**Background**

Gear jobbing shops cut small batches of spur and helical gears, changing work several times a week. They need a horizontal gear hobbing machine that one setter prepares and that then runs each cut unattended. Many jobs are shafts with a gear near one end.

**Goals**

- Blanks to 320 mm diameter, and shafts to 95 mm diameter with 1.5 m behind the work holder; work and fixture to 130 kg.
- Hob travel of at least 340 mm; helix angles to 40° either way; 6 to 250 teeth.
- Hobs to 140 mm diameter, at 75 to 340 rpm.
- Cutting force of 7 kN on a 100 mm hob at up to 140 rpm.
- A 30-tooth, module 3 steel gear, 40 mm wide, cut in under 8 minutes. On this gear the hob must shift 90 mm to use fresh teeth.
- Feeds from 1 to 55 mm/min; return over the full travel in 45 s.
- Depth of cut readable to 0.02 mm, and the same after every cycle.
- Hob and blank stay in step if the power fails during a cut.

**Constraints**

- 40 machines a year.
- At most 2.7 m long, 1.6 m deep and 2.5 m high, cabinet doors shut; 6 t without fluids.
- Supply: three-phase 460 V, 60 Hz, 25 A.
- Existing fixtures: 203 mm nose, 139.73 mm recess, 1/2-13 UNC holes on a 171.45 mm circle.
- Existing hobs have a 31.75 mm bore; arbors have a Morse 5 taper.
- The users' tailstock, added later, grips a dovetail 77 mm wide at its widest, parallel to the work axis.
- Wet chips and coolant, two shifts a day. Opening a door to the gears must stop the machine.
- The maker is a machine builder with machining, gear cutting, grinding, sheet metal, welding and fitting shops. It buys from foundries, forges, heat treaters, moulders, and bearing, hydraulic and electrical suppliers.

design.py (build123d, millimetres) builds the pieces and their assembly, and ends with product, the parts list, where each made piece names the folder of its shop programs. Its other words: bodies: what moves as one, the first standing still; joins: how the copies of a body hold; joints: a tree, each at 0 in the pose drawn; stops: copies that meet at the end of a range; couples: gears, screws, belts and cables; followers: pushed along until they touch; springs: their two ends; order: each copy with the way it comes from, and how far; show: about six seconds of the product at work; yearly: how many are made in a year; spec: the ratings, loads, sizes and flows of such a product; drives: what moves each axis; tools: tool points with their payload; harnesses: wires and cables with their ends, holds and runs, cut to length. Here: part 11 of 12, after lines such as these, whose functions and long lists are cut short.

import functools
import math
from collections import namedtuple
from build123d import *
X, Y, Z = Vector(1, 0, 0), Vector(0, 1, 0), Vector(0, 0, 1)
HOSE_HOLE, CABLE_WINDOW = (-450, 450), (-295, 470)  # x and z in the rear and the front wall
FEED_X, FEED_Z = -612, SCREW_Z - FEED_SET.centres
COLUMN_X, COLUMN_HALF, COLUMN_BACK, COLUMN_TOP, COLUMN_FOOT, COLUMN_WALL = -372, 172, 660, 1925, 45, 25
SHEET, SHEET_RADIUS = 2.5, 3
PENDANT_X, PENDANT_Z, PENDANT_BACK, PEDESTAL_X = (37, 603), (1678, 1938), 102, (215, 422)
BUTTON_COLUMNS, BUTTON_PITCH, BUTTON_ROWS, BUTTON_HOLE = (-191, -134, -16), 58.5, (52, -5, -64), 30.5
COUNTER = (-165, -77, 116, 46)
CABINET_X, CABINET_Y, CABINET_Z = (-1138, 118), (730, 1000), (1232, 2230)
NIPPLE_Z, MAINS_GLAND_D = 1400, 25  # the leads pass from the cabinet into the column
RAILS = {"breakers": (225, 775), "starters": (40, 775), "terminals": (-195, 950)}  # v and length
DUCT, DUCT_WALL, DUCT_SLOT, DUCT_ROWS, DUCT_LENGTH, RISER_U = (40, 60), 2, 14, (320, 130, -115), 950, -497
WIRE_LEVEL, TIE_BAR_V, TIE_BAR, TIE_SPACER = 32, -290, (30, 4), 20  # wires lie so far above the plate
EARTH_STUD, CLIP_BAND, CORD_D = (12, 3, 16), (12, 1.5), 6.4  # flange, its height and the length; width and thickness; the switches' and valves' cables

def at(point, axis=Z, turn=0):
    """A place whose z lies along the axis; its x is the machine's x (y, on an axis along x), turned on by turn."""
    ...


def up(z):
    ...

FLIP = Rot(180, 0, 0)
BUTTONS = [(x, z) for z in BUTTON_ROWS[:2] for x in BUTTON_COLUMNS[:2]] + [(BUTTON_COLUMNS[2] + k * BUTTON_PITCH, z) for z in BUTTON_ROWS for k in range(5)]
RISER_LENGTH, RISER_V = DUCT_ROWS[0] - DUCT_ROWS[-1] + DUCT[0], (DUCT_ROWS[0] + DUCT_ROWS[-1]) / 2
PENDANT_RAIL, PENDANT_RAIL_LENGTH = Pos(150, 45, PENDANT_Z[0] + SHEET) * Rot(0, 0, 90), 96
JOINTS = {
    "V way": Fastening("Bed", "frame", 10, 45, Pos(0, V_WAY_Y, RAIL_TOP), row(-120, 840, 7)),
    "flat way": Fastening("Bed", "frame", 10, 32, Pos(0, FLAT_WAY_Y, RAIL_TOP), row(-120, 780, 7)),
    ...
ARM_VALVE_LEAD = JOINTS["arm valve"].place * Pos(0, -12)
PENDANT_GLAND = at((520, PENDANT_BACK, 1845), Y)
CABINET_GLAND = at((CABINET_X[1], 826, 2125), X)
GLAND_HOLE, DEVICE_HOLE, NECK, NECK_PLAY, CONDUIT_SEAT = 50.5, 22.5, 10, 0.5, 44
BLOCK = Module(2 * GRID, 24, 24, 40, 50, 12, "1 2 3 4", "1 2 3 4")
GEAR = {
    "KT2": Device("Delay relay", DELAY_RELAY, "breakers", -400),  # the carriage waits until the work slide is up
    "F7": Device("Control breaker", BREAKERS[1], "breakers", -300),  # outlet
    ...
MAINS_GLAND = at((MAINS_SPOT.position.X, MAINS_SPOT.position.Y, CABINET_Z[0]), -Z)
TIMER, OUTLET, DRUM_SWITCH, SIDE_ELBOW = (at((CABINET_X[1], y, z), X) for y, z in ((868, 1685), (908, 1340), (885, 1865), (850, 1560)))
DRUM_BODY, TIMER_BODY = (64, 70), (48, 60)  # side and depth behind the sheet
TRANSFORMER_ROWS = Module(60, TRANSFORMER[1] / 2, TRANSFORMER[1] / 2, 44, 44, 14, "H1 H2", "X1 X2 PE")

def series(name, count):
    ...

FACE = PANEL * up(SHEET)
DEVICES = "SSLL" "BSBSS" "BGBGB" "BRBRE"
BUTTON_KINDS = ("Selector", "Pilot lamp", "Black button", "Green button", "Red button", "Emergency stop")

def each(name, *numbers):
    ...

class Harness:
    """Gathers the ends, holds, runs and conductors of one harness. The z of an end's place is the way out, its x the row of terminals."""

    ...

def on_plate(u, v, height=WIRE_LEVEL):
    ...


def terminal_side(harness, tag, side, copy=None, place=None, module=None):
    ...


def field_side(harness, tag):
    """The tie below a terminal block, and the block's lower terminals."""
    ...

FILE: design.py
def cabinet_wiring():
    """Single wires in the ducts; the riser joins the three ducts, and leads on to the devices in the cabinet's side."""
    loom, rows = Harness("Cabinet", "Timer-1"), [[] for _ in DUCT_ROWS]
    for tag, device in GEAR.items():
        for ends, side in zip(rows[list(RAILS).index(device.rail):], ("top", "foot")):
            ends.append(terminal_side(loom, tag, side))
    for ends, side in zip(rows[1:], ("top", "foot")):
        ends.append(terminal_side(loom, "T1", side, "Transformer-1", JOINTS["transformer"].place, TRANSFORMER_ROWS))
    drum = loom.end("Q2", "Drum switch-1", DRUM_SWITCH * at((-DRUM_BODY[0] / 2, 0, -45), -X), "1 3 5 2 4 6", 8)
    timer = loom.end("KT1", "Timer-1", TIMER * at((-TIMER_BODY[0] / 2, 0, -45), -X), "A1 A2 15 18", 8)
    outlet = loom.end("XS", "Outlet-1", OUTLET * up(-SHEET - NECK) * FLIP, "L N PE", 5, "screw")
    riser = {name: loom.hold(f"riser {name}", on_plate(RISER_U, v), Z) for name, v in (("middle", DUCT_ROWS[1] + 22), (drum, RISER_V - 60), (timer, RISER_V - 135), (outlet, RISER_V - 160))}
    loom.run(*riser.values(), **{"in": "Riser duct-1"})
    for end in (drum, timer):
        corner, mouth = loom.places[riser[end]].origin - Z * 15, loom.places[end].origin
        loom.run(riser[end], corner, (mouth.X, corner.Y, corner.Z), *[(mouth.X, corner.Y, mouth.Z)] * (end == timer), end)
    corner, ties, mouth = loom.places[riser[outlet]].origin - Z * 15, [loom.mount(name) for name in series("outlet tie", 2)], loom.places[outlet].origin - X * 45
    wall = loom.places[ties[0]].origin
    loom.run(riser[outlet], corner, corner + X * 60, (wall.X, wall.Y, corner.Z), *ties, (wall.X, wall.Y, mouth.Z + 40), mouth, outlet)
    for v, ends, start in zip(DUCT_ROWS, rows, ("middle", "middle", outlet)):
        loom.comb([riser[start], on_plate(RISER_U, v)], Axis(on_plate(RISER_U, v), -X), ends, 15)
    return loom


# The pendant's devices, in the order of BUTTONS
TAGS = ("SA1 SA2 HL1 HL2 "  # work lamp, coolant; pumps on, in cycle
        "SB1 SA3 SB2 SA4 SA5 "  # raise, dwell, jog the hob, set or auto, tailstock
        "SB3 SB4 SB5 SB6 SB7 "  # lower, start the pumps, rapid left, start the cycle, rapid right
        "SB8 SB9 SB10 SB11 SB0").split()  # feed left, stop the pumps, feed right, stop the cycle, emergency stop
CONTACTS = {"S": "13 14", "L": "X1 X2", "B": "13 14", "G": "13 14", "R": "11 12", "E": "11 12"}


def pendant_wiring():
    """Wires in the large conduit, from the cabinet's terminals to the buttons; they are laced behind the panel."""
    loom, rows, depth = Harness("Pendant", "Timer-1"), {v: [] for v in BUTTON_ROWS}, -85
    behind_panel = lambda u, v, z=depth: (FACE * Pos(u, v, z)).position
    for k, (tag, letter, (u, v)) in enumerate(zip(TAGS, DEVICES, BUTTONS)):
        copy = f"{BUTTON_KINDS[list(CONTACTS).index(letter)]}-{DEVICES[:k + 1].count(letter)}"
        rows[v].append(loom.end(tag, copy, FACE * Pos(u, v, -48) * FLIP, CONTACTS[letter] + " 24" * (tag == "SA4"), 6))
    rows[BUTTON_ROWS[-1]].append(loom.end("PC", "Counter-1", FACE * Pos(COUNTER[0], BUTTON_ROWS[-1], -50) * FLIP, "A1 A2", 8))
    ties = [loom.mount(name) for name in series("pendant tie", 3)]
    outer, inner = loom.gland("Gland-2", 55), loom.gland("Gland-1", 55)
    loom.run(inner, (490, 400, 1805), (400, 660, 1890), (290, 805, 2070), outer, dressed=False, cover="grey conduit 39")
    wall, mouth, low = loom.places[ties[0]].origin, CABINET_GLAND.position, on_plate(0, TIE_BAR_V - 70, WIRE_LEVEL - 2)
    loom.comb([outer, mouth - X * 60, (mouth.X - 60, wall.Y, mouth.Z - 50), (wall.X, wall.Y, wall.Z + 50), *ties, (wall.X, wall.Y, low.Z)], Axis(low, -X),
              [field_side(loom, f"X{k}") for k in range(2, 7)], 20)
    hub = loom.hold("hub", behind_panel(235, 7, -145), Plane(FACE).z_dir + X)
    loom.run(inner, PENDANT_GLAND.position - Y * 30, hub)
    for v, ends in rows.items():
        loom.comb([hub, behind_panel(262, v)], Axis(behind_panel(262, v), -X), ends, 15)
    block_top = terminal_side(loom, "X16", "foot", each("Terminal block")[-1], PENDANT_RAIL, BLOCK)
    fork = loom.hold("earths", (465, 60, 1760), -X)
    loom.run(hub, (575, 30, 1790), (540, 60, 1760), fork)
    loom.run(fork, (445, 75, 1760), (432, PENDANT_BACK - SHEET - EARTH_STUD[1] - 2, 1760), loom.earth("E6", "pendant earth"))
    loom.run(fork, (300, 45, 1712), block_top)
    loom.run(fork, (300, 50, 1775), behind_panel(-75, -30, -110), behind_panel(-75, -30, -8), loom.earth("E7", "panel earth"))
    return loom


def arm_wiring():
    """From the pendant down into the overarm to its junction box, and from there to the lamp and the tailstock's valve."""
    loom, box, way = Harness("Overarm", "Gland nut-1", False), JOINTS["junction box"].place, JOINTS["pendant"].place.position
    start = terminal_side(loom, "X16", "top", each("Terminal block")[-1], PENDANT_RAIL, BLOCK)
    junction = loom.end("X17", "Junction box-1", box * FLIP, "1 2 3 4", 5, "screw")
    lamp = loom.end("EL", "Lamp-1", JOINTS["lamp"].place * FLIP, "L N PE", 3, "screw")
    valve = loom.end("YV4", "Arm valve-1", ARM_VALVE_LEAD * FLIP, "a N PE", 3, "screw")
    fork = loom.hold("fork", (75, 35, box.position.Z), X)
    loom.run(junction, (box.position.X, 35, box.position.Z), fork)
    loom.run(start, (75, 45, 1712), (75, 70, 1775), (way.X, 70, 1775), (way.X, way.Y, 1720), (way.X, way.Y, box.position.Z + 15), fork)
    loom.run(fork, (160, 35, box.position.Z), (160, 10, 1424), lamp)
    loom.run(fork, (590, 35, box.position.Z), (630, 20, ARM_VALVE_LEAD.position.Z), valve)
    loom.cable("4x0.75 cable", CORD_D, start, junction)
    for end in (lamp, valve):
        loom.cable("3x1 cable", CORD_D, junction, end)
    return loom


def pump_wiring():
    """Four wires in the conduit on the cabinet's side."""
    loom, mouth = Harness("Hydraulic pump", "Timer-1"), SIDE_ELBOW.position
    elbow, (tie, block_foot) = loom.hold("elbow", mouth + Vector(16, 0, -44), Z, by="Side elbow-1"), field_side(loom, "X1")
    below = loom.places[tie].origin - Z * 35
    loom.run(block_foot, tie, below, (0, mouth.Y, below.Z), (40, mouth.Y, mouth.Z), mouth + X * 16, elbow)
    loom.run(elbow, (134, 847, 1234), (110, 800, 980), (0, 670, 840), (-32, 618, 700), loom.unit("M2", "Hydraulic pump-1", "U V W PE"), dressed=False, cover="grey conduit 18")
    return loom


def machine_wiring():
    """Oil-resistant cables through the nipple, down the column and through the bed's dry rooms."""
    loom, x = Harness("Machine", "Timer-1", False), COLUMN_X
    level = on_plate(0, 0, WIRE_LEVEL - 2).Y
    blocks = [field_side(loom, f"X{k}") for k in range(7, 15)]
    upper, lower = loom.hold("column fork", (x, 530, 1320), -Z), loom.hold("bed fork", (x, 500, 660), -Z)
    loom.comb([upper, (x, 530, NIPPLE_Z), (x, level + 25, NIPPLE_Z)], Axis((x, level + 25, NIPPLE_Z), -X), blocks, 45, cover="ties")
    loom.run(upper, lower, cover="ties")
    loom.run(upper, (x, 530, 1260), (x - 80, 612, 1260), loom.gland("Lead gland-3"), (-639, 612, 1260), loom.unit("M4", "Lubricator-1", "L N PE"))
    # along the rear tray to the coolant pump and the main motor
    clips = [loom.clip(name) for name in series("tray clip", 5)]
    lane = loom.places[clips[0]].origin
    fork = loom.hold("tray fork", (230, lane.Y, lane.Z), X)
    loom.run(lower, (x, 500, 560), (-290, 635, 425), loom.gland("Tray gland-1"), (-88, 635, 425), (-70, lane.Y, lane.Z), *clips[:3], fork)
    loom.run(fork, (290, lane.Y, lane.Z), (290, 610, 520), loom.unit("M3", "Coolant pump-1", "U V W PE"))
    loom.run(fork, *clips[3:], (480, lane.Y, lane.Z), (480, 708.6, 433.4), loom.unit("M1", "Main motor-1", "U V W PE"))
    # over the feed worm to the valves, the feed gearbox and the index door
    fork = loom.hold("rear fork", (-670, 500, 560), -X)
    loom.run(lower, (x, 500, 560), fork, cover="ties")
    lane = loom.places[loom.clip("valve clip")].origin
    fan = loom.hold("valve fork", (-745, 765, 360), (X + Y).normalized())
    loom.run(fork, (-760, 500, 570), loom.gland("Valve gland-1"), (-760, 760, 570), (-760, 750, 500), lane + Z * 40, "valve clip", lane - Z * 55, fan)
    for k, copy in enumerate(each("Valve"), 1):
        end = loom.unit(f"YV{k}", copy, "a b N PE")
        loom.run(fan, *[(-620, 790, 365)] * (k == 3), loom.places[end].origin + Z * 55, end)
    loom.run(fork, (-715, 500, 560), (-715, 560, 630), (FEED_X, 610, 660), loom.gland("Lead gland-4"), (FEED_X, 752, 660), loom.unit("YV5", "Feed motor-1", "a b N PE"))
    clips = [loom.clip(name) for name in series("index clip", 2)]
    lane = loom.places[clips[0]].origin
    loom.run(fork, (-710, 500, 560), (-720, 365, 419), loom.gland("Lead gland-2"), (-945, 365, 419), (-935, 345, lane.Z), (lane.X, 300, lane.Z), *clips[::-1], (lane.X, 95, lane.Z),
             (-925, 60, 395), (-915, 20, 415), loom.unit("SQ4", "Door switch-2", "11 12", "ferrule"))
    # under the feed screw to the limit switches and the lead door
    fork = loom.hold("front fork", (-340, -110, 425), -Y)
    loom.run(lower, (x, 500, 560), (-365, 200, 475), (-365, 70, 475), (-340, -40, 425), fork, cover="ties")
    for k, copy in enumerate(each("Limit switch"), 1):
        end = loom.unit(f"SQ{k}", copy, "11 12", "lead")
        foot = loom.places[end].origin
        loom.run(fork, (-340, -140, 425), (CABLE_WINDOW[0], -215, CABLE_WINDOW[1]), (CABLE_WINDOW[0], foot.Y, CABLE_WINDOW[1] - 10), (foot.X, foot.Y, CABLE_WINDOW[1] + 20), end)
    loom.run(fork, (-340, -227, 425), (-400, -227, 300), (-700, -212, 272), (-800, -212, 272), loom.gland("Lead gland-1"), (-795, -325, 264), (-750, -298, 266),
             loom.unit("SQ3", "Door switch-1", "11 12", "ferrule"))
    for kind, d, block_number, *units in (("4x2.5", 9.6, 7, "M1"), ("4x1.5", 8, 8, "M3"), ("3x1", CORD_D, 9, "M4"), *(("4x0.75", CORD_D, 9 + k, f"YV{k}") for k in (1, 2, 3)),
                                          ("4x0.75", CORD_D, 11, "YV5"), ("2x1", CORD_D, 13, "SQ1", "SQ3"), ("2x1", CORD_D, 14, "SQ2", "SQ4")):
        for unit in units:
            loom.cable(f"{kind} oil-resistant cable", d, f"X{block_number} foot", unit)
    return loom


def mains_wiring():
    loom = Harness("Mains", "Timer-1", False)
    supply, (tie, block_foot) = loom.end("mains", None, MAINS_GLAND * up(120) * FLIP, "L1 L2 L3 PE", 4, "open"), field_side(loom, "X15")
    loom.run(supply, loom.gland("Mains gland-1"), tie, block_foot)
    loom.cable("4x6 cable", 13.4, supply, block_foot)
    return loom


def earth_straps():
    """From the earth block to the cabinet, and across the hinges to its doors."""
    straps = [Harness("Cabinet earth", "Timer-1"), Harness("Left door earth", "@door 1"), Harness("Right door earth", "@door 2")]
    tie, block_foot = field_side(straps[0], "XE")
    below = straps[0].places[tie].origin
    straps[0].run(block_foot, tie, below - Z * 80, (CABINET_X[0] + 12, below.Y, below.Z - 80), straps[0].earth("E1", "cabinet earth"))
    for k, (strap, side) in enumerate(zip(straps[1:], ("left", "right")), 1):
        ends = strap.earth(f"E{k + 1}", f"{side} earth"), strap.earth(f"E{k + 3}", f"door earth {k}")
        a, b = (strap.places[end].origin for end in ends)
        strap.run(ends[0], (b.X, a.Y + 25, a.Z - 140), ends[1], dressed=False)
    return straps


def three_phase(net, size, amps, chain):
    """{i} and {o} stand for a pole's upper and lower terminal, {n} for its number, {m} for the motor's terminal."""
    return [(net.format(n=n, m=m), size, "black", amps, chain.format(n=n, m=m, i=2 * n - 1, o=2 * n)) for n, m in enumerate("UVW", 1)]


def control(net, chain, amps=0.5):
    return net, 0.75, "red", amps, chain


# Net, mm2, colour, amperes, and the terminals in the order in which the wire is looped through them
NETS = [
    *three_phase("L{n}", 10, 21, "mains.L{n} X15.{n} Q1.{i}"), *three_phase("fused L{n}", 10, 21, "Q1.{o} F1.{i}"), *three_phase("fused L{n}", 6, 8, "F1.{i} F2.{i} F3.{i}"),
    *three_phase("hob L{n}", 4, 13, "F1.{o} K1.{i}"), *three_phase("hob T{n}", 4, 13, "K1.{o} Q2.{i}"), *three_phase("hob {m}", 4, 13, "Q2.{o} X7.{n} M1.{m}"),
    *three_phase("oil L{n}", 1.5, 4.2, "F2.{o} K2.{i}"), *three_phase("oil {m}", 1.5, 4.2, "K2.{o} X1.{n} M2.{m}"),
    *three_phase("coolant L{n}", 1.5, 1.7, "F3.{o} K3.{i}"), *three_phase("coolant {m}", 1.5, 1.7, "K3.{o} X8.{n} M3.{m}"),
    *three_phase("fused L{n}", 6, 2.2, "F3.{i} F4.{i}")[:2], *three_phase("primary L{n}", 1.5, 2.2, "F4.{o} T1.H{n}")[:2],
    ("120V", 2.5, "red", 8, "T1.X1 F5.1 F6.1 F7.1"), ("outlet", 1.5, "red", 2, "F7.2 XS.L"),
    # the lubricator's single phase passes all three poles of its overload relay
    *[(f"lubricator {k}", 1.5, "red", 3.4, chain) for k, chain in enumerate(("F6.2 K4.1", "K4.2 K4.3", "K4.4 K4.5", "K4.6 X9.1 M4.L"), 1)],
    # emergency stop, gear doors, overloads and the stop button in series hold the pumps' starters; all that moves hangs on "pumps on"
    control("control", "F5.2 X2.1 SB0.11 SA1.13", 2.5), control("stop free", "SB0.12 X2.2 X13.3 SQ3.11", 2), control("lead door shut", "SQ3.12 X13.4 X14.3 SQ4.11", 2),
    control("doors shut", "SQ4.12 X14.4 K1.95", 2), *[control(f"overload {k}", f"K{k}.96 K{k + 1}.95", 2) for k in (1, 2, 3)], control("ready", "K4.96 X2.3 SB9.11", 2),
    control("pumps held", "SB9.12 SB4.13 X2.4 K2.13", 2), control("pumps on", "K4.A1 K2.A1 K2.14 X3.1 SB4.14 SA5.13 SA4.13 HL1.X1", 2),
    control("set", "SA4.14 SB2.13 SB1.13 SB3.13 SB5.13 SB7.13 SB10.13 SB8.13", 1),
    control("auto", "SA4.24 SB11.11", 1.5), control("cycle free", "SB11.12 SB6.13 X3.2 KA1.13 KA2.13 KA1.23 KA2.33 KA1.33 KT2.15 KA1.43", 1.5),
    # KA1 starts the hob, lowers the work and feeds; at the left dog, after the dwell, KA2 raises it and returns the carriage to the right dog
    control("in cycle", "HL2.X1 SB6.14 X3.3 KA1.14 KA2.21 KA3.21"), control("cycle coil", "KA2.22 KA1.A1"),
    control("hob", "SA2.13 SB2.14 X3.4 KA1.24 K1.A1"), control("coolant", "SA2.14 X4.1 K3.A1"),
    control("dwell", "SA3.13 X4.2 KT1.A1 KA3.22 KT1.15"), control("return", "PC.A1 SA3.14 X4.3 KT1.18 KA4.34 KA2.A1 KT2.A1"), control("return held", "KA2.14 KA4.33"),
    control("raise", "SB1.14 X4.4 KA2.34 X12.1 YV3.a"), control("lower", "SB3.14 X5.1 KA1.34 X12.2 YV3.b"),
    control("feed left", "SB8.14 X5.2 KA1.44 KA3.13"), control("feeding left", "KA3.14 X10.1 YV1.a"),
    control("feed right", "SB10.14 X5.3 KA4.13"), control("feeding right", "KA4.14 X10.2 YV1.b"),
    control("rapid left", "SB5.14 X5.4 KA3.33"), control("running left", "KA3.34 X11.1 YV2.a"),
    control("rapid right", "SB7.14 X6.1 KT2.18 KA4.23"), control("running right", "KA4.24 X11.2 YV2.b"),
    control("running left", "X11.1 YV5.a"), control("running right", "X11.2 YV5.b"),  # with the rapid valve, the feed gearbox shifts to direct drive
    control("control", "F5.2 X13.1 SQ1.11"), control("control", "X13.1 X14.1 SQ2.11"), control("left clear", "SQ1.12 X13.2 KA3.A1"), control("right clear", "SQ2.12 X14.2 KA4.A1"),
    control("lamp", "SA1.14 X16.1 X17.1 EL.L"), control("tailstock", "SA5.14 X16.2 X17.2 YV4.a"),
    ("N", 2.5, "white", 8, "T1.X2 X9.3"), ("N", 1, "white", 3.4, "X9.3 M4.N"), ("N", 1.5, "white", 4.6, "X9.3 X10.3 X11.3 X12.3 X6.3 XS.N"),
    *[("N", 0.75, "white", 1, chain) for chain in ("XS.N KT1.A2 KT2.A2 KA4.A2 KA3.A2 KA2.A2 KA1.A2 K4.A2 K3.A2 K2.A2 K1.A2", "X6.3 HL2.X2 HL1.X2 PC.A2 X16.3 X17.3 EL.N",
                                                  "X17.3 YV4.N", "X11.3 YV5.N", *(f"X{9 + k}.3 YV{k}.N" for k in (1, 2, 3)))],
    *[("PE", size, "green-yellow", 0, chain) for size, chain in (
        (6, "mains.PE X15.4 XE.1 E1.1"), (4, "XE.2 X7.4 M1.PE"), (1.5, "XE.3 X8.4 M3.PE"), (1.5, "XE.3 X1.4 M2.PE"), (1.5, "XE.4 X12.4 X11.4 X10.4 X9.4 M4.PE"),
        (1.5, "XE.6 T1.PE"), (1.5, "XE.5 X6.4 XS.PE"), (1.5, "X6.4 X16.4 E6.1 E7.1"), (1, "X16.4 X17.4 EL.PE"), (1, "X17.4 YV4.PE"), (4, "E2.1 E4.1"), (4, "E3.1 E5.1"),
        (0.75, "X11.4 YV5.PE"), *((0.75, f"X{9 + k}.4 YV{k}.PE") for k in (1, 2, 3)))],
    ("N>PE", 1.5, "green-yellow", 0, "T1.X2 XE.6"),  # the control circuit is earthed at the transformer
]
HARNESSES = [cabinet_wiring(), pendant_wiring(), arm_wiring(), pump_wiring(), machine_wiring(), mains_wiring(), *earth_straps()]
for net_name, *wire, net_chain in NETS:
    for pin_pair in zip(net_chain.split(), net_chain.split()[1:]):
        next(harness for harness in HARNESSES if set(pin_pair) <= set(harness.terminals)).connect(net_name, *pin_pair, *wire)


def flow(medium, bar, bore, inlet, outlet):
    return {"of": medium, "bar": bar, "bore": bore, "in": list((inlet * up(-2)).position), "out": list((outlet * up(-2)).position)}


product = {
    "name": "Horizontal gear hobbing machine, 14 x 15 inch",
    "yearly": 40,
